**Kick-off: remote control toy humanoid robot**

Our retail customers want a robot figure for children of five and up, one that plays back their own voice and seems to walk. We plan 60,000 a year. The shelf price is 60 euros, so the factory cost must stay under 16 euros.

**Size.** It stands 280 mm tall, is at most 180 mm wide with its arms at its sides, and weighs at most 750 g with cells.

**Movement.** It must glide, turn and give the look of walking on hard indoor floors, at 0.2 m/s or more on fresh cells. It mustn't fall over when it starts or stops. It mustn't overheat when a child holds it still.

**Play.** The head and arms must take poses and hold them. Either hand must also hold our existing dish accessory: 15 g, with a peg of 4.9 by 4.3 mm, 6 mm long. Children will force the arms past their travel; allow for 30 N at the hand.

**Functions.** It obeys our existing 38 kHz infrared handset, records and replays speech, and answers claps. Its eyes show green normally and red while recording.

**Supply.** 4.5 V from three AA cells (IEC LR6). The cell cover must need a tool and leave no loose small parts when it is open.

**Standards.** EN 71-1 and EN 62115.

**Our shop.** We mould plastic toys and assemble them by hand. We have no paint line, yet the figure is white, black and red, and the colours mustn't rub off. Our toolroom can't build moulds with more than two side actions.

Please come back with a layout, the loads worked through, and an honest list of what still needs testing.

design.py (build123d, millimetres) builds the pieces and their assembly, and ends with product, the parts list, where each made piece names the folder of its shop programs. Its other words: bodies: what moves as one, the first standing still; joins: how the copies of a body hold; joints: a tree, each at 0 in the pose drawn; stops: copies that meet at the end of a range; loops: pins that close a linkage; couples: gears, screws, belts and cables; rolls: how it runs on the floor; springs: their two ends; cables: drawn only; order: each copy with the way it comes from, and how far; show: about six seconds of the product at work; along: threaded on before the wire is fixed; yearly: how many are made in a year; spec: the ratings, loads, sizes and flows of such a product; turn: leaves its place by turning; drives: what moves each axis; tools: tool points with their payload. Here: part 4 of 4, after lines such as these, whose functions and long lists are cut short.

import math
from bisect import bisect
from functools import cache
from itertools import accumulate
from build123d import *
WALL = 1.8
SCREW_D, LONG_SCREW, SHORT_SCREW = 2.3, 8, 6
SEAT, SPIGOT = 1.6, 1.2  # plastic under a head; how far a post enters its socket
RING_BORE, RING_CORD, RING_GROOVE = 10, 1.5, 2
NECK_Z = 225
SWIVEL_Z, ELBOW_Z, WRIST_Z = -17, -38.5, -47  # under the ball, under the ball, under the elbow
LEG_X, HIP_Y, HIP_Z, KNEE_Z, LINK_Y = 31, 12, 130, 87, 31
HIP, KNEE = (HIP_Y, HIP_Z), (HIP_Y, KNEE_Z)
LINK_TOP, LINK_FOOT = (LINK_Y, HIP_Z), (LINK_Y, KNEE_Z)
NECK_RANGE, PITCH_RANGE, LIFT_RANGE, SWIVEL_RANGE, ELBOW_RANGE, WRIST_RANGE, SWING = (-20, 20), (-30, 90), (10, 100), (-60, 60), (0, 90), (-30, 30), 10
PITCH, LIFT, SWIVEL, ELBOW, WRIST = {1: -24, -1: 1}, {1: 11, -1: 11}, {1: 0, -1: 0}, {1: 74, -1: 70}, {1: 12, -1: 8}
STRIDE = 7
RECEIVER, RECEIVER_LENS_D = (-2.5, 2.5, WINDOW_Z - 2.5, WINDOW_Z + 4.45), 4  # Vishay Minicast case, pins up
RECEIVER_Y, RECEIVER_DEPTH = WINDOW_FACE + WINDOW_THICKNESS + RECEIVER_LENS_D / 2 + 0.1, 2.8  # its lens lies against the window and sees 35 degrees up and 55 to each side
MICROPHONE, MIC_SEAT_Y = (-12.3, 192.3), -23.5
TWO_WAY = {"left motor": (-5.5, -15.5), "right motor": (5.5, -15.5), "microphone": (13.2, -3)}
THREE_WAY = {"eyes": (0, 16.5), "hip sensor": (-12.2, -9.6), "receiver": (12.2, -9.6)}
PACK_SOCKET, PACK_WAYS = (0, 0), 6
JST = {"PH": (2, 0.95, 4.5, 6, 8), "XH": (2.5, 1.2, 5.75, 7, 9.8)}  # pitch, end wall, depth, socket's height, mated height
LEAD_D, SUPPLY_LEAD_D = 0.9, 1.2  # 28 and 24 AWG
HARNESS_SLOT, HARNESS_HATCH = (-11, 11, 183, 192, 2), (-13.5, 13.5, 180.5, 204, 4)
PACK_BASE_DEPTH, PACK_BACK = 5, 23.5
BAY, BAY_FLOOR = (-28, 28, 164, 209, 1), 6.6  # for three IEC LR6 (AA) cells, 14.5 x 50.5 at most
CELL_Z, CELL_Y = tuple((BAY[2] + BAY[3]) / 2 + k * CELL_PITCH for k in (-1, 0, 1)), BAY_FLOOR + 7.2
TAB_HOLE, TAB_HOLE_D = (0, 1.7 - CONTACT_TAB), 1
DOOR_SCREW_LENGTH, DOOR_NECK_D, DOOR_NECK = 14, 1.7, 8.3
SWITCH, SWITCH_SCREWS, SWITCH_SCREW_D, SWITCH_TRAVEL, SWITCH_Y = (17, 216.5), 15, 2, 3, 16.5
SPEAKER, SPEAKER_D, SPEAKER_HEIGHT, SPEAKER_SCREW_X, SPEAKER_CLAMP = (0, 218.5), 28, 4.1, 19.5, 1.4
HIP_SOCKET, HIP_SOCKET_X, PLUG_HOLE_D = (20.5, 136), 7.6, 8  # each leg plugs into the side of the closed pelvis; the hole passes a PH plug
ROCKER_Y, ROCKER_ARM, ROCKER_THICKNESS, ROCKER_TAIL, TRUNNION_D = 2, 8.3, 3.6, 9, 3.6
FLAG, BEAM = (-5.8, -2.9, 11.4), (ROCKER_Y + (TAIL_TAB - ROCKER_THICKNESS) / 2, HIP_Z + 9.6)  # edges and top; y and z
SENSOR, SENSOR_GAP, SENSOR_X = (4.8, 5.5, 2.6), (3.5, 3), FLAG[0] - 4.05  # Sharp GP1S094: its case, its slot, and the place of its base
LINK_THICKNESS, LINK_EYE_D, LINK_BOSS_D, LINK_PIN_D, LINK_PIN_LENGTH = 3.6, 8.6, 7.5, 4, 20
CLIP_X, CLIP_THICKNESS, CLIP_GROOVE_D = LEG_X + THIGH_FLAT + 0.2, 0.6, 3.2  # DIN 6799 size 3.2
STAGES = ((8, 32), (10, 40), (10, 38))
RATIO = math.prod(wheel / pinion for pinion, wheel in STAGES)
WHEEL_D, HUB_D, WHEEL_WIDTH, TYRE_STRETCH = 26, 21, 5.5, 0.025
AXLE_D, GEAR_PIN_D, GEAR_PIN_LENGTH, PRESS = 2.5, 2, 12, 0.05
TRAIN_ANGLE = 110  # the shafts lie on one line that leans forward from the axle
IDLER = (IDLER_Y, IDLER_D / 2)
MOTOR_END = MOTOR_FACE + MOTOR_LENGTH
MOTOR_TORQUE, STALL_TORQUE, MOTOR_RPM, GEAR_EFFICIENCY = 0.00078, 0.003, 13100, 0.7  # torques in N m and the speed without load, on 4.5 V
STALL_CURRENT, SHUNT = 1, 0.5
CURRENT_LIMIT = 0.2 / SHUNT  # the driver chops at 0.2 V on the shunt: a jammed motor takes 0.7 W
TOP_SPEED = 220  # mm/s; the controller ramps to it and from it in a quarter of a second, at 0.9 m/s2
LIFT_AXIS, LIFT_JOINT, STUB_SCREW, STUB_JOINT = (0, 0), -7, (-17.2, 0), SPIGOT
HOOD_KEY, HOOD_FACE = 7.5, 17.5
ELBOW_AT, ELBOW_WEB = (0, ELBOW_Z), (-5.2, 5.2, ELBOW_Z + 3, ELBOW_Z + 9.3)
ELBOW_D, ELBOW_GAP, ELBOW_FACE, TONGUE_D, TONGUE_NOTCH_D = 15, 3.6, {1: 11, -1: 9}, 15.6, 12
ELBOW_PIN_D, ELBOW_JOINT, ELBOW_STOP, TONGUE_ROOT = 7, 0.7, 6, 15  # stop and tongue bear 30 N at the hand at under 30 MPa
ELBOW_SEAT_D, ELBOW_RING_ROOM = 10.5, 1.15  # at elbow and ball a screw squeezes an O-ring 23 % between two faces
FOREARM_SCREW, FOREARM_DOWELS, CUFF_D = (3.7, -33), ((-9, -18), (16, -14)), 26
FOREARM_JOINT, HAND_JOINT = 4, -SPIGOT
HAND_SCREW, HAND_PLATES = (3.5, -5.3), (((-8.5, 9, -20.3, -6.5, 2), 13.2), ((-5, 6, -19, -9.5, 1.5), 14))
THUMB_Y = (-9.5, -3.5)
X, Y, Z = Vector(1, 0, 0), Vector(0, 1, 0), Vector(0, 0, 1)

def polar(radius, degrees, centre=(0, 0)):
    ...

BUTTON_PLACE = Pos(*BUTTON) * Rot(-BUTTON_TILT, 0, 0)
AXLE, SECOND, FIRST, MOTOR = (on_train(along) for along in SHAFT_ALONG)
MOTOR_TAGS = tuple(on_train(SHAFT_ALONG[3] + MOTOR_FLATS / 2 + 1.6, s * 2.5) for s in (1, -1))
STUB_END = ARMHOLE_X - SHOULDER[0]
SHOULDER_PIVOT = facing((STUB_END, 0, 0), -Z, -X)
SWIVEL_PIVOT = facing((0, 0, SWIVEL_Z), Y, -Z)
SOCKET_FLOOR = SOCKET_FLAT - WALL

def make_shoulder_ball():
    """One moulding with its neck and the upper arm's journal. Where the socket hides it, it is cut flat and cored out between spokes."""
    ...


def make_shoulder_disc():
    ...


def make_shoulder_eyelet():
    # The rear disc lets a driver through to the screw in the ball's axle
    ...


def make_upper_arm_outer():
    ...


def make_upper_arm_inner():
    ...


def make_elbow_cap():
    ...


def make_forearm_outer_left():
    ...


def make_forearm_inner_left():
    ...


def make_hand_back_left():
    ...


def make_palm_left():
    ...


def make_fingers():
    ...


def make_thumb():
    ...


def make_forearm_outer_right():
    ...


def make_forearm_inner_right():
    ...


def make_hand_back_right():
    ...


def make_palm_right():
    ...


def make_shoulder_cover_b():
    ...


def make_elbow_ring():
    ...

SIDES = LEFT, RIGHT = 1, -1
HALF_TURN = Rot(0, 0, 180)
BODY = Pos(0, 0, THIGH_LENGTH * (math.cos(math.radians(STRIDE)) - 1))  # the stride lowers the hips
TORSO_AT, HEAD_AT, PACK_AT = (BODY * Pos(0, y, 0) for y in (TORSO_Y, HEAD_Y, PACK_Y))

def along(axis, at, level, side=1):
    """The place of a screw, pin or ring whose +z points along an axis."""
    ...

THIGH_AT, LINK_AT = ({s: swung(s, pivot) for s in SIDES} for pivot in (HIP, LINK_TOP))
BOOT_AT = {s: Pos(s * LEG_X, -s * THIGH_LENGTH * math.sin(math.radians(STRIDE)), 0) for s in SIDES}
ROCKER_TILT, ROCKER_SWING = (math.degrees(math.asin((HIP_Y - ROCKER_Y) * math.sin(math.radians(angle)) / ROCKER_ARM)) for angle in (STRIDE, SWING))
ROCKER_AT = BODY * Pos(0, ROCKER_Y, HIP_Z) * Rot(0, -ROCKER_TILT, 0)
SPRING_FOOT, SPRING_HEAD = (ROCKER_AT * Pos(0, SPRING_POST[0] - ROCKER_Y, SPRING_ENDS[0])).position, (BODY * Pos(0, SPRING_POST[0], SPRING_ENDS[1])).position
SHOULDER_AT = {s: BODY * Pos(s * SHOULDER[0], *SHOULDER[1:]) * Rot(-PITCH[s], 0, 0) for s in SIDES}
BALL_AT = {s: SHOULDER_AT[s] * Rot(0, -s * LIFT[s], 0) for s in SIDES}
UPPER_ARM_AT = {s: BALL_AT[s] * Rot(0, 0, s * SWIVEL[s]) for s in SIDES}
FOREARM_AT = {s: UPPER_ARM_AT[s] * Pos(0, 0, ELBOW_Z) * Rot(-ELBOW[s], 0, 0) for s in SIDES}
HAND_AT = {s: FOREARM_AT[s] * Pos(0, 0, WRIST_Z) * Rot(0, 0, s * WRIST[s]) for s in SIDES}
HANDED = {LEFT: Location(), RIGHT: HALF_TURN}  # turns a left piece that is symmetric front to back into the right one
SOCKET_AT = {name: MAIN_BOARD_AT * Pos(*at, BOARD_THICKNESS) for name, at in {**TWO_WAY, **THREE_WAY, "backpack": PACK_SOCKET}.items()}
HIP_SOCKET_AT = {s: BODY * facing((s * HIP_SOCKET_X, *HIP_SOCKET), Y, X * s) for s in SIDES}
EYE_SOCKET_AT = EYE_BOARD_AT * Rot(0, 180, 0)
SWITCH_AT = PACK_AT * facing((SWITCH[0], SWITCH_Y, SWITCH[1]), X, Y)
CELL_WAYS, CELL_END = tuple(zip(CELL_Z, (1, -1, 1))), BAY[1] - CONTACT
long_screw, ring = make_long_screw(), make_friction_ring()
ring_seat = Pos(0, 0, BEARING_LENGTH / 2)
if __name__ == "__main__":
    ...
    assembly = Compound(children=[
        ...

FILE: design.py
        *[SHOULDER_AT[s] * HANDED[s] * make_shoulder_cover_b() for s in SIDES],  # Shoulder cover B
        *[SHOULDER_AT[s] * Pos(0, -HOOD_FACE, 0) * make_shoulder_disc() for s in SIDES],  # Shoulder disc
        *[SHOULDER_AT[s] * Pos(0, HOOD_FACE, 0) * HALF_TURN * make_shoulder_eyelet() for s in SIDES],  # Shoulder eyelet
        *[SHOULDER_AT[s] * HANDED[s] * SHOULDER_PIVOT * ring_seat * ring for s in SIDES],  # Shoulder ring
        *[SHOULDER_AT[s] * along("y", (s * x, z), level + SEAT) * long_screw for s in SIDES for (x, z), level in ((LIFT_AXIS, LIFT_JOINT), (STUB_SCREW, STUB_JOINT))],  # Shoulder screw
        *[SHOULDER_AT[s] * along("y", LIFT_AXIS, ELBOW_RING_ROOM / 2 - SOCKET_FLOOR) * make_elbow_ring() for s in SIDES],  # Ball ring
        *[BALL_AT[s] * make_shoulder_ball() for s in SIDES],  # Shoulder ball
        *[UPPER_ARM_AT[s] * HANDED[s] * make_upper_arm_outer() for s in SIDES],  # Upper arm outer
        *[UPPER_ARM_AT[s] * HANDED[s] * make_upper_arm_inner() for s in SIDES],  # Upper arm inner
        *[UPPER_ARM_AT[s] * HANDED[s] * Pos(ELBOW_FACE[1], *ELBOW_AT) * make_elbow_cap() for s in SIDES],  # Elbow cap
        *[BALL_AT[s] * SWIVEL_PIVOT * ring_seat * ring for s in SIDES],  # Swivel ring
        *[UPPER_ARM_AT[s] * along("x", ELBOW_AT, s * (ELBOW_GAP - ELBOW_RING_ROOM / 2)) * make_elbow_ring() for s in SIDES],  # Elbow ring
        *[UPPER_ARM_AT[s] * along("x", ELBOW_AT, s * (ELBOW_JOINT - SEAT), -s) * long_screw for s in SIDES],  # Elbow screw
        FOREARM_AT[LEFT] * make_forearm_outer_left(),  # Forearm outer left-1
        FOREARM_AT[LEFT] * make_forearm_inner_left(),  # Forearm inner left-1
        FOREARM_AT[RIGHT] * make_forearm_outer_right(),  # Forearm outer right-1
        FOREARM_AT[RIGHT] * make_forearm_inner_right(),  # Forearm inner right-1
        *[FOREARM_AT[s] * along("x", FOREARM_SCREW, s * (FOREARM_JOINT - SEAT), -s) * long_screw for s in SIDES],  # Forearm screw
        HAND_AT[LEFT] * make_hand_back_left(),  # Hand back left-1
        HAND_AT[LEFT] * make_palm_left(),  # Palm left-1
        HAND_AT[RIGHT] * make_hand_back_right(),  # Hand back right-1
        HAND_AT[RIGHT] * make_palm_right(),  # Palm right-1
        *[HAND_AT[s] * HANDED[s] * make_fingers() for s in SIDES],  # Fingers
        HAND_AT[LEFT] * make_thumb(),  # Thumb-1
        HAND_AT[RIGHT] * Pos(0, sum(THUMB_Y), 0) * HALF_TURN * make_thumb(),  # Thumb-2
        *[HAND_AT[s] * ring_seat * ring for s in SIDES],  # Wrist ring
        *[HAND_AT[s] * along("x", HAND_SCREW, s * (HAND_JOINT - SEAT), -s) * long_screw for s in SIDES],  # Hand screw
    ])


# ---------------------------------------------------------------- product
WHITE, BLACK, RED, GREY, NATURAL = "white plastic", "black plastic", "#c8181e plastic", "#55575b plastic", "#ece8dc plastic"
HAND_NAME = {LEFT: "left", RIGHT: "right"}


def made(material, finish, *names):
    return {name: {"folder": name.lower().replace(" ", "_"), "material": material, "finish": finish} for name in names}


def bought(what, *names, **more):
    return {name: {"bought": what, **more} for name in names}


def pair(*names):
    return [f"{name} {hand}" for name in names for hand in HAND_NAME.values()]


def copies(name, count, first=1):
    return [f"{name}-{k}" for k in range(first, first + count)]


def of(side, name, count=1):
    """A side's copies of a piece that both sides use; the left ones come first."""
    return copies(name, count, 1 if side == LEFT else count + 1)


def one(side, name):
    """A side's copy of a piece; {} in the name marks a handed piece."""
    return name.format(HAND_NAME[side]) + "-1" if "{}" in name else of(side, name)[0]


def several(side, *names):
    return [one(side, name) for name in names]


def named(side, name):
    return f"{HAND_NAME[side]} {name}"


def point(place, *xyz):
    return [round(c, 3) for c in (place * Pos(*xyz)).position]


def way(place, vector):
    return [round(c, 5) for c in ((place * Pos(Vector(vector))).position - place.position).normalized()]


def hinge(name, on, place, at, axis, travel=None, pose=0, **more):
    limits = {"range": [end - pose for end in travel]} if travel else {}
    return {"name": name, "type": "hinge", "on": on, "moves": name, "at": point(place, *at), "axis": way(place, axis), **limits, **more}


def put(what, place, vector, travel):
    return {"put": [what] if isinstance(what, str) else what, "from": way(place, vector), "travel": travel}


def first(what):
    return {"put": [what]}


def stretched_on(what):
    return {"put": [what], "in_place": "opened"}


def group(name, *steps):
    return {"group": name, "steps": list(steps)}


BOARD_SOCKETS = ["Power socket-1", *copies("Two way socket", len(TWO_WAY)), *copies("Three way socket", len(THREE_WAY))]
HIP_SOCKETS, EYE_SOCKET = dict(zip(SIDES, copies("Two way socket", 2, len(TWO_WAY) + 1))), f"Three way socket-{len(THREE_WAY) + 1}"


def plug_of(name):
    return name.replace("socket", "plug")


def leg_bodies(s):
    return {
        named(s, "hip"): [*several(s, "Thigh outer {}", "Thigh inner {}", "Thigh panel {}", "Rocker pin", "Panel screw"), *of(s, "Thigh screw", 2)],
        named(s, "link"): several(s, "Leg link"),
        named(s, "knee"): [*several(s, "Boot outer {}", "Boot inner {}", "Ankle cap", "Sole", "Link pin", "Knee screw", "Gear case", "Gear lid", "Motor cap", "Motor"),
                           *of(s, "Boot screw", 3), *of(s, "Sole screw", 4), *of(s, "Gear pin", 2), *of(s, "Lid screw", 3), *of(s, "Cap screw", 2), *of(s, "Case screw", 2)],
        named(s, "wheels"): [*several(s, "Drive axle", "Output gear"), *of(s, "Drive wheel", 2), *of(s, "Tyre", 2)],
        named(s, "idlers"): [one(s, "Idler axle"), *of(s, "Idler wheel", 2)],
        named(s, "second gear"): several(s, "Second gear"),
        named(s, "first gear"): several(s, "First gear"),
        named(s, "rotor"): several(s, "Motor shaft", "Motor pinion"),
    }


def arm_bodies(s):
    return {
        named(s, "shoulder"): [*several(s, "Shoulder front {}", "Shoulder back {}", "Shoulder cover A", "Shoulder cover B", "Shoulder ring", "Ball ring", "Shoulder disc", "Shoulder eyelet"), *of(s, "Shoulder screw", 2)],
        named(s, "lift"): several(s, "Shoulder ball", "Swivel ring"),
        named(s, "swivel"): several(s, "Upper arm outer", "Upper arm inner", "Elbow cap", "Elbow ring", "Elbow screw"),
        named(s, "elbow"): several(s, "Forearm outer {}", "Forearm inner {}", "Forearm screw"),
        named(s, "wrist"): several(s, "Hand back {}", "Palm {}", "Fingers", "Thumb", "Wrist ring", "Hand screw"),
    }


def leg_joints(s):
    boot, swing = named(s, "knee"), (-SWING, SWING)
    shafts = (("wheels", AXLE), ("idlers", IDLER), ("second gear", SECOND), ("first gear", FIRST), ("rotor", MOTOR))
    return [hinge(named(s, "hip"), "torso", THIGH_AT[s], (0, *HIP), -X, swing, s * STRIDE, holds_by="load"),
            hinge(named(s, "link"), "torso", LINK_AT[s], (0, *LINK_TOP), -X, swing, s * STRIDE),
            hinge(boot, named(s, "hip"), BOOT_AT[s], (0, *KNEE), X, swing, s * STRIDE),
            *(hinge(named(s, name), boot, BOOT_AT[s], (0, *shaft), X) for name, shaft in shafts)]


def arm_joints(s):
    return [hinge(named(s, "shoulder"), "torso", SHOULDER_AT[s], (s * STUB_END, 0, 0), -X, PITCH_RANGE, PITCH[s], holds_by=[one(s, "Shoulder ring"), "Torso front-1"]),
            hinge(named(s, "lift"), named(s, "shoulder"), SHOULDER_AT[s], (0, 0, 0), Y * -s, LIFT_RANGE, LIFT[s], holds_by=several(s, "Ball ring", "Shoulder ball")),
            # The bent forearm passes inward once the arm is lifted clear of the body
            hinge(named(s, "swivel"), named(s, "lift"), UPPER_ARM_AT[s], (0, 0, SWIVEL_Z), Z * s, SWIVEL_RANGE, SWIVEL[s], holds_by=several(s, "Swivel ring", "Upper arm outer"), after={named(s, "lift"): 60}),
            hinge(named(s, "elbow"), named(s, "swivel"), FOREARM_AT[s], (0, 0, 0), -X, ELBOW_RANGE, ELBOW[s], holds_by=several(s, "Elbow ring", "Forearm outer {}")),
            hinge(named(s, "wrist"), named(s, "elbow"), HAND_AT[s], (0, 0, 0), Z * s, WRIST_RANGE, WRIST[s], holds_by=several(s, "Wrist ring", "Forearm outer {}"))]


def side_stops(s):
    outer, inner = several(s, "Forearm outer {}", "Forearm inner {}")
    ends = (("hip", (-SWING, SWING), s * STRIDE, [several(s, "Thigh inner {}", "Hip cheek {}")] * 2),
            ("shoulder", PITCH_RANGE, PITCH[s], [several(s, "Shoulder back {}", "Shoulder stop"), several(s, "Shoulder front {}", "Shoulder stop")]),
            ("lift", LIFT_RANGE, LIFT[s], [several(s, "Shoulder ball", "Shoulder front {}")] * 2),
            ("swivel", SWIVEL_RANGE, SWIVEL[s], [several(s, "Upper arm outer", "Shoulder ball")] * 2),
            ("elbow", ELBOW_RANGE, ELBOW[s], [[outer, one(s, "Upper arm outer")]] * 2),
            ("wrist", WRIST_RANGE, WRIST[s], [[one(s, "Hand back {}"), outer], [one(s, "Palm {}"), inner]]))
    return [{"joint": named(s, name), "at": end - pose, "between": between} for name, travel, pose, pairs in ends for end, between in zip(travel, pairs)]


def side_joins(s):
    front, back = several(s, "Shoulder cover A", "Shoulder cover B")[::s]
    pressed = (("Motor pinion", "Motor shaft"), ("Output gear", "Drive axle"), ("Rocker pin", "Thigh inner {}"))
    cemented = (("Upper arm inner", "Upper arm outer"), ("Elbow cap", "Upper arm outer"), ("Ankle cap", "Boot outer {}"), ("Ear button", "Ear pod"), ("Fingers", "Hand back {}"), ("Thumb", "Palm {}"))
    return [*([*several(s, *names), "press"] for names in pressed), *([*several(s, *names), "glue"] for names in cemented),
            *([wheel, one(s, f"{kind} axle"), "press"] for kind in ("Drive", "Idler") for wheel in of(s, f"{kind} wheel", 2)),
            *([tyre, wheel, "press"] for tyre, wheel in zip(of(s, "Tyre", 2), of(s, "Drive wheel", 2))),
            [one(s, "Ear pod"), "Helmet front-1", "glue"], [one(s, "Chest trim {}"), "Torso front-1", "glue"], [one(s, "Hip cheek {}"), one(s, "Pelvis {}"), "glue"], [one(s, "Hip clip"), "Hip shaft-1", "snap"],
            [HIP_SOCKETS[s], one(s, "Pelvis {}"), "press"],
            [front, one(s, "Shoulder front {}"), "glue"], [back, one(s, "Shoulder back {}"), "glue"],
            *([disc, cover, "glue"] for disc, cover in zip(several(s, "Shoulder disc", "Shoulder eyelet"), (front, back)))]


def leg_steps(s):
    boot, out = BOOT_AT[s], X * s
    wheels = [group(named(s, f"wheel {k}"), first(hub), put(tyre, boot, X * t, 8)) for k, t, hub, tyre in zip((1, 2), SIDES, of(s, "Drive wheel", 2), of(s, "Tyre", 2))]
    return [
        group(named(s, "motor"), {"put": several(s, "Motor", "Motor shaft")}, put(one(s, "Motor pinion"), boot, -X, 10)),
        group(named(s, "axle"), first(one(s, "Drive axle")), put(one(s, "Output gear"), boot, -X, 20)), *wheels,
        group(named(s, "gearbox"), first(one(s, "Gear case")), put("@" + named(s, "motor"), boot, X, 40), put(one(s, "Motor cap"), boot, X, 15), put(of(s, "Cap screw", 2), boot, X, 20),
              put("@" + named(s, "axle"), boot, -X, 40), put(of(s, "Gear pin", 2), boot, -X, 15),
              *(put(one(s, name), boot, -X, 15) for name in ("First gear", "Second gear", "Gear lid")), put(of(s, "Lid screw", 3), boot, -X, 20),
              *(put("@" + named(s, f"wheel {k}"), boot, X * t, 10) for k, t in zip((1, 2), SIDES)),
              put(one(s, "Idler axle"), boot, -X, 45), *(put(idler, boot, X * t, 15) for t, idler in zip(SIDES, of(s, "Idler wheel", 2)))),
        group(named(s, "inner thigh"), first(one(s, "Thigh inner {}")), put(one(s, "Rocker pin"), boot, -out, 15)),
        group(named(s, "leg"), first(one(s, "Sole")), put("@" + named(s, "gearbox"), boot, Z, 40), put(of(s, "Case screw", 2), boot, Z, 60), put(one(s, "Boot inner {}"), boot, -out, 40),
              *(put(name, boot, out, 35) for name in (one(s, "Link pin"), "@" + named(s, "inner thigh"), *several(s, "Leg link", "Thigh outer {}"))), put(of(s, "Thigh screw", 2), boot, out, 25),
              put(one(s, "Boot outer {}"), boot, out, 40), put([*of(s, "Boot screw", 3), one(s, "Knee screw")], boot, -out, 45), put(of(s, "Sole screw", 4), boot, -Z, 25),
              put(one(s, "Ankle cap"), boot, out, 10)),
    ]


def arm_steps(s):
    shoulder, upper, forearm, hand, out = SHOULDER_AT[s], UPPER_ARM_AT[s], FOREARM_AT[s], HAND_AT[s], X * s
    front, back = several(s, "Shoulder cover A", "Shoulder cover B")[::s]
    return [
        group(named(s, "hand"), first(one(s, "Hand back {}")), put(one(s, "Fingers"), hand, -Z, 10), put(one(s, "Palm {}"), hand, -out, 20), put(one(s, "Hand screw"), hand, -out, 25),
              put(one(s, "Thumb"), hand, -out, 10), stretched_on(one(s, "Wrist ring"))),
        group(named(s, "forearm"), first(one(s, "Forearm outer {}")), put("@" + named(s, "hand"), forearm, -out, 25), put(one(s, "Forearm inner {}"), forearm, -out, 25),
              put(one(s, "Forearm screw"), forearm, -out, 30)),
        group(named(s, "ball"), first(one(s, "Shoulder ball")), stretched_on(one(s, "Swivel ring"))),
        group(named(s, "arm"), first(one(s, "Upper arm outer")), stretched_on(one(s, "Elbow ring")), put("@" + named(s, "forearm"), upper, -out, 35), put("@" + named(s, "ball"), upper, -out, 30),
              put(one(s, "Upper arm inner"), upper, -out, 30), put(one(s, "Elbow screw"), upper, -out, 25), put(one(s, "Elbow cap"), upper, out, 10),
              put(one(s, "Shoulder back {}"), shoulder, Y, 30), put(one(s, "Ball ring"), shoulder, -Y, 6), put(one(s, "Shoulder front {}"), shoulder, -Y, 20), put(of(s, "Shoulder screw", 2), shoulder, Y, 30),
              put(front, shoulder, -Y, 20), put(back, shoulder, Y, 20), *(put(disc, shoulder, Y * -t, 6) for t, disc in zip(SIDES, several(s, "Shoulder disc", "Shoulder eyelet"))),
              stretched_on(one(s, "Shoulder ring")), put(one(s, "Side panel {}"), shoulder, -out, 25), put(one(s, "Shoulder stop"), shoulder, -out, 10)),
    ]


def lead(colour, *stops, d=LEAD_D):
    """A lead through (body, place, point, direction) stops. It comes with its plug on, and is laid in while the shells that it passes are open."""
    return {"d": d, "finish": f"{colour} plastic", "through": [[body, point(place, *at), way(place, heading)] for body, place, at, heading in stops]}


def into_plug(place, pin, body="torso", series="PH"):
    pitch, *_, mated = JST[series]
    return (body, place, (pin * pitch, 0, mated), -Z)


def from_plug(*socket):
    return (*into_plug(*socket)[:3], Z)


def leg_lead(s, t):
    """From a motor's tag up behind the knee and through the thigh to the hip's socket. Its loop in the thigh lets it be plugged in before the leg goes on."""
    boot, thigh, gap = (named(s, "knee"), BOOT_AT[s]), (named(s, "hip"), THIGH_AT[s]), 0.55 * t
    y, z = HIP_SOCKET
    return lead("red" if t > 0 else "black",
                (*boot, (MOTOR_END - 2, *MOTOR_TAGS[t < 0]), (0, *polar(1, TRAIN_ANGLE))), (*boot, (10 + gap, 22.5 + 2 * gap, 66), (-1, 0.2, 1)), (*boot, (gap, 23.6, 80), Z),
                (*thigh, (gap, 23.8, 98), Z), (*thigh, (gap - s * 3, 17, 108), (0, -0.6, 1)), (*thigh, (gap - s * 4, 3, 119), (0, 0, 1)), (*thigh, (gap - s * 4, 11, 123), Y),
                (*thigh, (gap - s * 3, 20, 128), Z), (*thigh, (-s * 9, y + t, z), X * -s), into_plug(HIP_SOCKET_AT[s], t / 2))


def waist_lead(s, t):
    """From the pins of a hip's socket up the waist."""
    (y, z), x = HIP_SOCKET, -TWO_WAY[named(s, "motor")][0]
    return lead("red" if t > 0 else "black", ("torso", BODY, (s * (HIP_SOCKET_X - 0.5), y + t, z), X * -s), ("torso", BODY, (s * (2.6 + 0.55 * t), 14, 141.5), (0, -1, 0.7)),
                ("torso", BODY, (x + 0.55 * t, 4.4, 160), (0, -0.15, 1)), ("torso", BODY, (x + t, 2, 172), (0, -0.1, 1)), into_plug(SOCKET_AT[named(s, "motor")], -t / 2))


def pack_lead(colour, pin, *stops, d=LEAD_D):
    """From a part of the backpack through the slot in its base and the torso's hatch. A loop of 60 mm lets the backpack stand off while its plug is seated."""
    pin -= (PACK_WAYS - 1) / 2
    x, z = -1.5 * pin, sum(HARNESS_SLOT[2:4]) / 2
    loop = (((x, 21, z), -Y), ((x, 12, 178), (0, -1, 0)), ((x, 8.5, 186), Z), ((x, 13, 200), Z), ((1.2 * x, 8, 207), -Y), ((1.5 * x, 3.5, 199), -Z))
    return lead(colour, *(("torso", PACK_AT, *stop) for stop in (*stops, ((x, -3, z), -Y))), *(("torso", TORSO_AT, *stop) for stop in loop), into_plug(SOCKET_AT["backpack"], pin, series="XH"), d=d)


TAG_Y, PIN_Y = BAY_FLOOR + TAB_HOLE[1], SWITCH_Y - 7.6

product = {
    "name": "James, infrared toy humanoid",
    "yearly": 60000,
    "pieces": {
        **made("ABS", WHITE, "Helmet front", "Helmet back", "Eye mask", "Neck post", "Torso front", "Torso back", "Backpack base", "Backpack", "Battery door", "Shoulder cover A", "Shoulder cover B",
               *pair("Pelvis", "Thigh outer", "Thigh inner", "Boot outer", "Boot inner", "Forearm outer", "Forearm inner", "Hand back")),
        **made("ABS", BLACK, "Ear pod", "Shoulder ball", "Shoulder stop", "Button ring", "Waist band", "Speaker clamp", "Sole", "Upper arm outer", "Upper arm inner", "Fingers", "Thumb",
               *pair("Side panel", "Hip cheek", "Thigh panel", "Shoulder front", "Shoulder back", "Palm")),
        **made("ABS", RED, "Ear button", "Elbow cap", "Ankle cap", *pair("Chest trim")),
        **made("ABS", GREY, "Chest button", "Shoulder disc", "Shoulder eyelet"),
        **made("ABS", NATURAL, "Gear case", "Gear lid", "Motor cap"),
        # The visor is smoked to pass a quarter of the eyes' light, and the window passes infrared; the finish is the colour that they show unlit
        **made("PC", "#141418 plastic", "Visor", "Infrared window"),
        **made("acetal (POM)", NATURAL, "Motor pinion", "First gear", "Second gear", "Output gear", "Drive wheel", "Idler wheel"),
        **made("acetal (POM)", BLACK, "Leg link", "Hip rocker"),
        **made("TPE", "black rubber", "Tyre"),
        **made("silicone", "black rubber", "Microphone cup"),
        **made("PET", WHITE, "Eye diffuser"),
        **made("FR4", "green", "Main board", "Eye board"),
        **made("steel DC01", "nickel", "End contact", "Bridge contact"),
        **made("spring steel", "nickel", "Cell spring"),
        **made("spring steel", "steel", "Centring spring"),
        **made("cold-heading steel C10C", "steel", "Drive axle", "Idler axle", "Hip shaft", "Link shaft", "Rocker pin"),
        **bought(f"TAPPING {SCREW_D}x{LONG_SCREW}", *(f"{name} screw" for name in ("Torso", "Board", "Backpack", "Base", "Eye", "Helmet", "Pelvis", "Thigh", "Panel", "Boot", "Knee", "Sole",
                                                                                  "Lid", "Cap", "Case", "Shoulder", "Elbow", "Forearm", "Hand"))),
        **bought(f"captive tapping screw {SCREW_D} x {DOOR_SCREW_LENGTH} with a necked shank", "Door screw", material="steel", finish="zinc steel", grams=0.45,
                 threads=[{"male": True, "d": SCREW_D, "pitch": -1, "from": [0, 0, -DOOR_NECK], "to": [0, 0, -DOOR_SCREW_LENGTH]}]),
        **bought(f"TAPPING {SCREW_D}x{SHORT_SCREW}", "Speaker screw"),
        **bought(f"TAPPING {SWITCH_SCREW_D}x{SHORT_SCREW}", "Switch screw"),
        **bought(f"ORING {RING_BORE}x{RING_CORD}", *(f"{name} ring" for name in ("Neck", "Shoulder", "Swivel", "Wrist"))),
        **bought(f"ORING {ELBOW_PIN_D}x{RING_CORD}", "Elbow ring", "Ball ring"),
        **bought(f"DIN6799 {CLIP_GROOVE_D}", "Hip clip"),
        **bought(f"ISO2338 {GEAR_PIN_D}x{GEAR_PIN_LENGTH}", "Gear pin"),
        **bought(f"ISO2338 {LINK_PIN_D}x{LINK_PIN_LENGTH}", "Link pin"),
        **bought("CELL AA", "Cell", grams=23),
        **bought("130-size brushed DC motor 4.5 V 1 A with knurled shaft and suppression capacitor", "Motor", material="steel", finish="zinc steel", grams=16.1),
        **bought("130-size brushed DC motor 4.5 V 1 A with knurled shaft and suppression capacitor", "Motor shaft", material="steel", finish="steel", grams=0.9),
        **bought("slide switch SS-12F15 50 V 0.5 A", "Switch", material="steel", finish="zinc steel", grams=0.9),
        **bought("slide switch SS-12F15 50 V 0.5 A", "Switch slider", material="acetal", finish=BLACK, grams=0.2),
        **bought("film-cone speaker 28 mm 8 ohm 0.5 W", "Speaker", material="steel", finish="blackened steel", grams=5),
        **bought("electret microphone capsule 6 x 2.7", "Microphone", material="aluminium", finish="aluminium", grams=0.3),
        **bought("infrared receiver TSOP38238 38 kHz 2.5 to 5.5 V", "Infrared receiver", material="epoxy", finish=BLACK, grams=0.3),
        **bought("slotted optical sensor GP1S094HCZ0F", "Hip sensor", material="epoxy", finish=BLACK, grams=0.1),
        **bought("JST XH socket B6B-XH-A 3 A", "Power socket", material="PA6", finish=NATURAL, grams=0.7),
        **bought("JST XH plug XHP-6 3 A", "Power plug", material="PA6", finish=NATURAL, grams=0.7),
        **bought("JST PH socket B2B-PH-K 2 A", "Two way socket", material="PA6", finish=NATURAL, grams=0.15),
        **bought("JST PH plug PHR-2 2 A", "Two way plug", material="PA6", finish=NATURAL, grams=0.15),
        **bought("JST PH socket B3B-PH-K 2 A", "Three way socket", material="PA6", finish=NATURAL, grams=0.2),
        **bought("JST PH plug PHR-3 2 A", "Three way plug", material="PA6", finish=NATURAL, grams=0.2),
    },
    "bodies": {
        "torso": ["Torso front-1"],
        "neck": ["Helmet front-1", "Helmet back-1", "Visor-1", "Eye mask-1", "Eye diffuser-1", "Eye board-1", "Neck post-1", "Neck ring-1", EYE_SOCKET, plug_of(EYE_SOCKET),
                 *copies("Ear pod", 2), *copies("Ear button", 2), *copies("Eye screw", 2), *copies("Helmet screw", 4)],
        "rocker": ["Hip rocker-1"],
        "switch": ["Switch slider-1"],
        **leg_bodies(LEFT), **leg_bodies(RIGHT), **arm_bodies(LEFT), **arm_bodies(RIGHT),
    },
    "joins": [
        *side_joins(LEFT), *side_joins(RIGHT),
        ["Visor-1", "Helmet front-1", "glue"], ["Eye diffuser-1", "Eye mask-1", "glue"], ["Infrared window-1", "Torso front-1", "glue"],
        ["Button ring-1", "Torso front-1", "glue"], ["Chest button-1", "Button ring-1", "glue"], ["Infrared receiver-1", "Torso front-1", "glue"], ["Hip sensor-1", "Pelvis right-1", "glue"],
        ["Microphone cup-1", "Torso front-1", "press"], ["Microphone-1", "Microphone cup-1", "press"],
        *([contact, "Backpack-1", "press"] for contact in copies("End contact", 2) + copies("Bridge contact", 2)),
        *([spring, contact, "solder"] for spring, contact in zip(copies("Cell spring", 3), ("End contact-1", "Bridge contact-1", "Bridge contact-2"))),
        *([socket, "Main board-1", "solder"] for socket in BOARD_SOCKETS), [EYE_SOCKET, "Eye board-1", "solder"],
        *([plug_of(socket), socket, "press"] for socket in (*BOARD_SOCKETS, *HIP_SOCKETS.values(), EYE_SOCKET)),
    ],
    "joints": [
        *leg_joints(LEFT), *leg_joints(RIGHT), *arm_joints(LEFT), *arm_joints(RIGHT),
        hinge("rocker", "torso", ROCKER_AT, (0, 0, 0), -Y, (-ROCKER_SWING, ROCKER_SWING), ROCKER_TILT),
        hinge("neck", "torso", TORSO_AT, (0, 0, NECK_Z), Z, NECK_RANGE, holds_by=["Neck ring-1", "Torso front-1"]),
        {"name": "switch", "type": "slide", "on": "torso", "moves": "switch", "at": point(SWITCH_AT, 0, 0, 0), "axis": [1, 0, 0], "range": [-SWITCH_TRAVEL, 0]},
    ],
    "stops": [
        *side_stops(LEFT), *side_stops(RIGHT),
        *({"joint": "neck", "at": end, "between": ["Neck post-1", shell]} for end, shell in zip(NECK_RANGE, ("Torso front-1", "Torso back-1"))),
        *({"joint": "switch", "at": end, "between": ["Switch slider-1", "Switch-1"]} for end in (-SWITCH_TRAVEL, 0)),
    ],
    "loops": [
        *({"between": [named(s, "link"), named(s, "knee")], "at": point(BOOT_AT[s], 0, *LINK_FOOT), "axis": [1, 0, 0]} for s in SIDES),
        # A thigh's pin slides both ways in its fork as the leg swings
        *({"type": "slot", "between": ["rocker", named(s, "hip")], "at": point(ROCKER_AT, s * ROCKER_ARM, 0, 0), "axis": [0, 1, 0], "along": way(ROCKER_AT, (s * (HIP_Y - ROCKER_Y), ROCKER_ARM, 0))} for s in SIDES),
    ],
    "couples": [{"follows": named(s, follower), "drive": named(s, driver), "ratio": -wheel / pinion, "between": several(s, *gears)} for s in SIDES
                for follower, driver, (pinion, wheel), gears in (("second gear", "wheels", STAGES[2], ("Second gear", "Output gear")), ("first gear", "second gear", STAGES[1], ("First gear", "Second gear")),
                                                                 ("rotor", "first gear", STAGES[0], ("Motor pinion", "First gear")))],
    "rolls": {"along": [0, -1, 0], "wheels": [[named(s, joint), *of(s, name, 2)] for s in SIDES for joint, name in (("wheels", "Tyre"), ("idlers", "Idler wheel"))]},
    # The peak is what the driver's current limit lets the motor give, and the speed is the controller's top speed.
    "drives": [{"joint": named(s, "wheels"), "by": several(s, "Motor", "Motor shaft"), "rated": round(MOTOR_TORQUE * RATIO * GEAR_EFFICIENCY, 3),
                "peak": round(STALL_TORQUE * CURRENT_LIMIT / STALL_CURRENT * RATIO * GEAR_EFFICIENCY, 3), "speed": round(min(math.degrees(TOP_SPEED / (WHEEL_D / 2)), 6 * MOTOR_RPM / RATIO))} for s in SIDES],
    "tools": [{"on": one(s, "Fingers"), "at": point(HAND_AT[s], -s * 4, 0, -20), "payload_kg": 0.015} for s in SIDES],
    "springs": [{"copy": "Centring spring-1", "from": ["rocker", point(Pos(SPRING_FOOT), 0, 0, 0)], "to": ["torso", point(Pos(SPRING_HEAD), 0, 0, 0)]}],
    # Rails: 4.5 V, 1.1 A at most, from three AA cells through a resettable fuse and two transistors; 3.3 V, 0.1 A, from a boost converter and a regulator, which hold it down to 2 V.
    # The slide switch is the only stop: two blue leads take it to the gates of those transistors, which cut everything.
    # Each foot's motor: one bridge of a DRV8833, limited to 0.4 A, by a red and a black lead to the hip's socket and on down the leg.
    # Speaker: one transistor, by two yellow leads. Cells, switch and speaker share the backpack's six-way plug.
    # Microphone: a transistor stage on a filtered supply, by a white and a black lead. Eyes: two pins of the controller, by three leads through the neck.
    # Infrared receiver and hip sensor: 3.3 V and one input of the controller each, by three leads.
    "cables": [
        *(run(s, t) for run in (leg_lead, waist_lead) for s in SIDES for t in (1, -1)),
        pack_lead("red", 0, ((CELL_END, TAG_Y, CELL_Z[2]), -Z), ((24, 2.5, 192), (-0.6, 0, -1)), ((10, 2.5, 187.5), -X), d=SUPPLY_LEAD_D),
        pack_lead("black", 1, ((-CELL_END, TAG_Y, CELL_Z[0]), X), ((-21.5, 2.5, 179), (0.5, 0, 1)), ((-8, 2.5, 182), X), d=SUPPLY_LEAD_D),
        *(pack_lead("blue", pin, ((SWITCH[0] + 1.5 + 1.5 * t, PIN_Y, SWITCH[1] - 0.2), (-0.3, -1, -1)), ((11 + 0.7 * t, 3.7, 207), (-0.4, 0, -1)), ((2 + 0.7 * t, 3, 195), (-0.4, 0, -1))) for pin, t in ((2, 1), (3, -1))),
        *(pack_lead("yellow", pin, ((t, -1.6, SPEAKER[1] - 7.8), -Z), ((t, -1.6, 203), -Z), ((0.7 * t - 3, 2, 194), -Z)) for pin, t in ((4, 1), (5, -1))),
        *(lead(colour, ("torso", TORSO_AT, (MICROPHONE[0], MIC_SEAT_Y + 3.7, MICROPHONE[1] + t), Y), ("torso", TORSO_AT, (-16, -16.3, 187.3 + 0.6 * t), (-1, 0, -0.5)),
               ("torso", TORSO_AT, (-20, -10, 186.5 + 0.6 * t), Y), ("torso", TORSO_AT, (-17, 1, 186 + 0.6 * t), X), into_plug(SOCKET_AT["microphone"], -t / 2)) for t, colour in ((1, "white"), (-1, "black"))),
        *(lead(colour, ("torso", TORSO_AT, (1.3 * t, RECEIVER_Y + 2, RECEIVER[3]), Z), ("torso", TORSO_AT, (1.3 * t - 2, -20.5, 187), (-0.3, 1, -0.3)), ("torso", TORSO_AT, (-13, -17, 182.4 + t), -X),
               ("torso", TORSO_AT, (-20, -11, 182.4 + t), Y), ("torso", TORSO_AT, (-16.5, 1.5, 182.4 + t), X), into_plug(SOCKET_AT["receiver"], -t)) for t, colour in ((1, "orange"), (0, "black"), (-1, "red"))),
        *(lead(colour, ("torso", BODY, (SENSOR_X - 0.8, BEAM[0] + 1.1 * t, BEAM[1]), Z), ("torso", BODY, (-8.5, 4.5 + t, 146), (0.5, 0.5, 1)), ("torso", BODY, (t - 2.5, 6.5, 153), (0.3, -0.1, 1)),
               ("torso", BODY, (t, 4.4, 162), Z), ("torso", BODY, (t, 4.4, 173), Z), ("torso", TORSO_AT, (8 + t, 3, 181.5), (1, -0.3, 0.3)), into_plug(SOCKET_AT["hip sensor"], -t))
          for t, colour in ((1, "orange"), (0, "black"), (-1, "grey"))),
        *(lead(colour, from_plug(SOCKET_AT["eyes"], -t), ("torso", TORSO_AT, (1.3 * t, 0.6, 214), Z), ("neck", TORSO_AT, (1.1 * t, 0, NECK_Z - 3), Z), ("neck", TORSO_AT, (1.1 * t, 0, 232), Z),
               ("neck", TORSO_AT, (1.8 * t, 3, 244), Z), into_plug(EYE_SOCKET_AT, -t, "neck")) for t, colour in ((1, "green"), (0, "white"), (-1, "red"))),
    ],
    "order": [
        *leg_steps(LEFT), *leg_steps(RIGHT), *arm_steps(LEFT), *arm_steps(RIGHT),
        *(group(named(s, "pelvis"), first(one(s, "Pelvis {}")), put(HIP_SOCKETS[s], BODY, X * s, 10)) for s in SIDES),
        # The waist's leads are soldered to the sockets and the sensor, and laid in the neck, before the pelvis is closed
        group("hips", first("@right pelvis"), put("Hip sensor-1", BODY, X, 15), put("Hip rocker-1", BODY, X, 25), put("Centring spring-1", BODY, X, 15), put("Link shaft-1", BODY, X, 40),
              put("@left pelvis", BODY, X, 45), put(copies("Pelvis screw", 2), BODY, X, 30), put("Waist band-1", BODY, Z, 30), put("Hip shaft-1", BODY, X, 70),
              *(step for s in SIDES for step in (put(one(s, "Hip cheek {}"), BODY, X * s, 35), put(plug_of(HIP_SOCKETS[s]), BODY, X * s, 12), put("@" + named(s, "leg"), BODY, X * s, 45), put(one(s, "Hip clip"), BODY, Z, 25),
                                                 put(one(s, "Thigh panel {}"), BODY, X * s, 10), put(one(s, "Panel screw"), BODY, X * s, 15)))),
        *(group(named(s, "ear"), first(one(s, "Ear pod")), put(one(s, "Ear button"), BODY, X * s, 6)) for s in SIDES),
        group("eyes", first("Eye board-1"), put(EYE_SOCKET, BODY, Y, 8), put("Eye mask-1", BODY, -Y, 10), put("Eye diffuser-1", BODY, -Y, 5)),
        group("neck post", first("Neck post-1"), stretched_on("Neck ring-1")),
        group("head", first("Helmet front-1"), put("Visor-1", BODY, Y, 40), put("@eyes", BODY, Y, 30), put(copies("Eye screw", 2), BODY, Y, 20), put(plug_of(EYE_SOCKET), BODY, Y, 12),
              *(put("@" + named(s, "ear"), BODY, Y, 20) for s in SIDES), put("@neck post", BODY, Y, 20), put("Helmet back-1", BODY, Y, 35), put(copies("Helmet screw", 4), BODY, Y, 40)),
        group("main board", first("Main board-1"), put(BOARD_SOCKETS, BODY, Y, 8)),
        group("button", first("Button ring-1"), put("Chest button-1", BUTTON_PLACE, Y, 8)),
        group("microphone", first("Microphone cup-1"), put("Microphone-1", BODY, Y, 6)),
        group("speaker", first("Backpack base-1"), put("Speaker-1", BODY, Y, 10), put("Speaker clamp-1", BODY, Y, 8), put(copies("Speaker screw", 2), BODY, Y, 12)),
        *(group(f"contact {k}", first(contact), put(f"Cell spring-{k}", BODY, X * plus, 6)) for k, (contact, (_, plus)) in enumerate(zip(("End contact-1", "Bridge contact-1", "Bridge contact-2"), CELL_WAYS), 1)),
        group("backpack", first("Backpack-1"), put(["Switch-1", "Switch slider-1"], BODY, -Y, 30), put(copies("Switch screw", 2), BODY, -Y, 25),
              *(put(contact, BODY, Y, 25) for contact in ("@contact 1", "@contact 2", "@contact 3", "End contact-2")), put("@speaker", BODY, -Y, 20), put(copies("Base screw", 2), BODY, -Y, 15)),

        first("Torso front-1"), put(["Chest trim left-1", "Chest trim right-1", "Infrared window-1"], BODY, -Y, 20), put("@button", BUTTON_PLACE, -Y, 10), put("Infrared receiver-1", BODY, Y, 30), put("@microphone", BODY, Y, 30),
        put("@main board", BODY, Y, 25), put(copies("Board screw", 4), BODY, Y, 25), put("@hips", BODY, Y, 60), put("@head", BODY, Y, 40),
        *({"put": ["@" + named(s, "arm")], "path": [[0, 12, 0], [s * 60, 0, 0]]} for s in SIDES), put([plug_of(name) for name in BOARD_SOCKETS[1:]], BODY, Y, 30),
        put("Torso back-1", BODY, Y, 45), put(copies("Torso screw", 4), BODY, Y, 40), put("Power plug-1", BODY, Y, 40), put("@backpack", BODY, Y, 20), put(copies("Backpack screw", 4), BODY, Y, 35),
        put(copies("Cell", 3), BODY, Y, 25),
        {"put": ["Battery door-1"], "turn": {"at": point(PACK_AT, 0, PACK_BACK - WALL, BAY[2]), "axis": [1, 0, 0], "angle": -12}, "path": [[0, 0.6, 3], [0, 15, 0]]},
        put("Door screw-1", BODY, Y, 16),  # it cuts its way through the door's hole, and stays in the door from then on
    ],
    "show": [
        {"light": True, "seconds": 0.3},
        {"move": {"roll": 60, "left hip": -STRIDE - SWING + 1, "neck": 18}, "seconds": 0.8},
        {"move": {"roll": 120, "left hip": SWING - STRIDE - 1, "neck": -18}, "seconds": 0.8},
        {"move": {"roll": 180, "left hip": -STRIDE, "neck": 0, "right shoulder": 70, "right elbow": -40, "left shoulder": 50}, "seconds": 1.1},
        {"move": {"roll": 320, "left lift": 65, "right lift": 50, "left swivel": 45, "right swivel": 45, "left wrist": -35, "right wrist": -30, "left elbow": -40}, "seconds": 1.3},
        {"move": {"roll": 0, "left hip": 0, **{named(s, joint): 0 for s in SIDES for joint in ("shoulder", "lift", "swivel", "elbow", "wrist")}}, "seconds": 1.7},
    ],
    "spec": {"grams": 595, "size": [None, None, 280], "volts": 4.5},
}
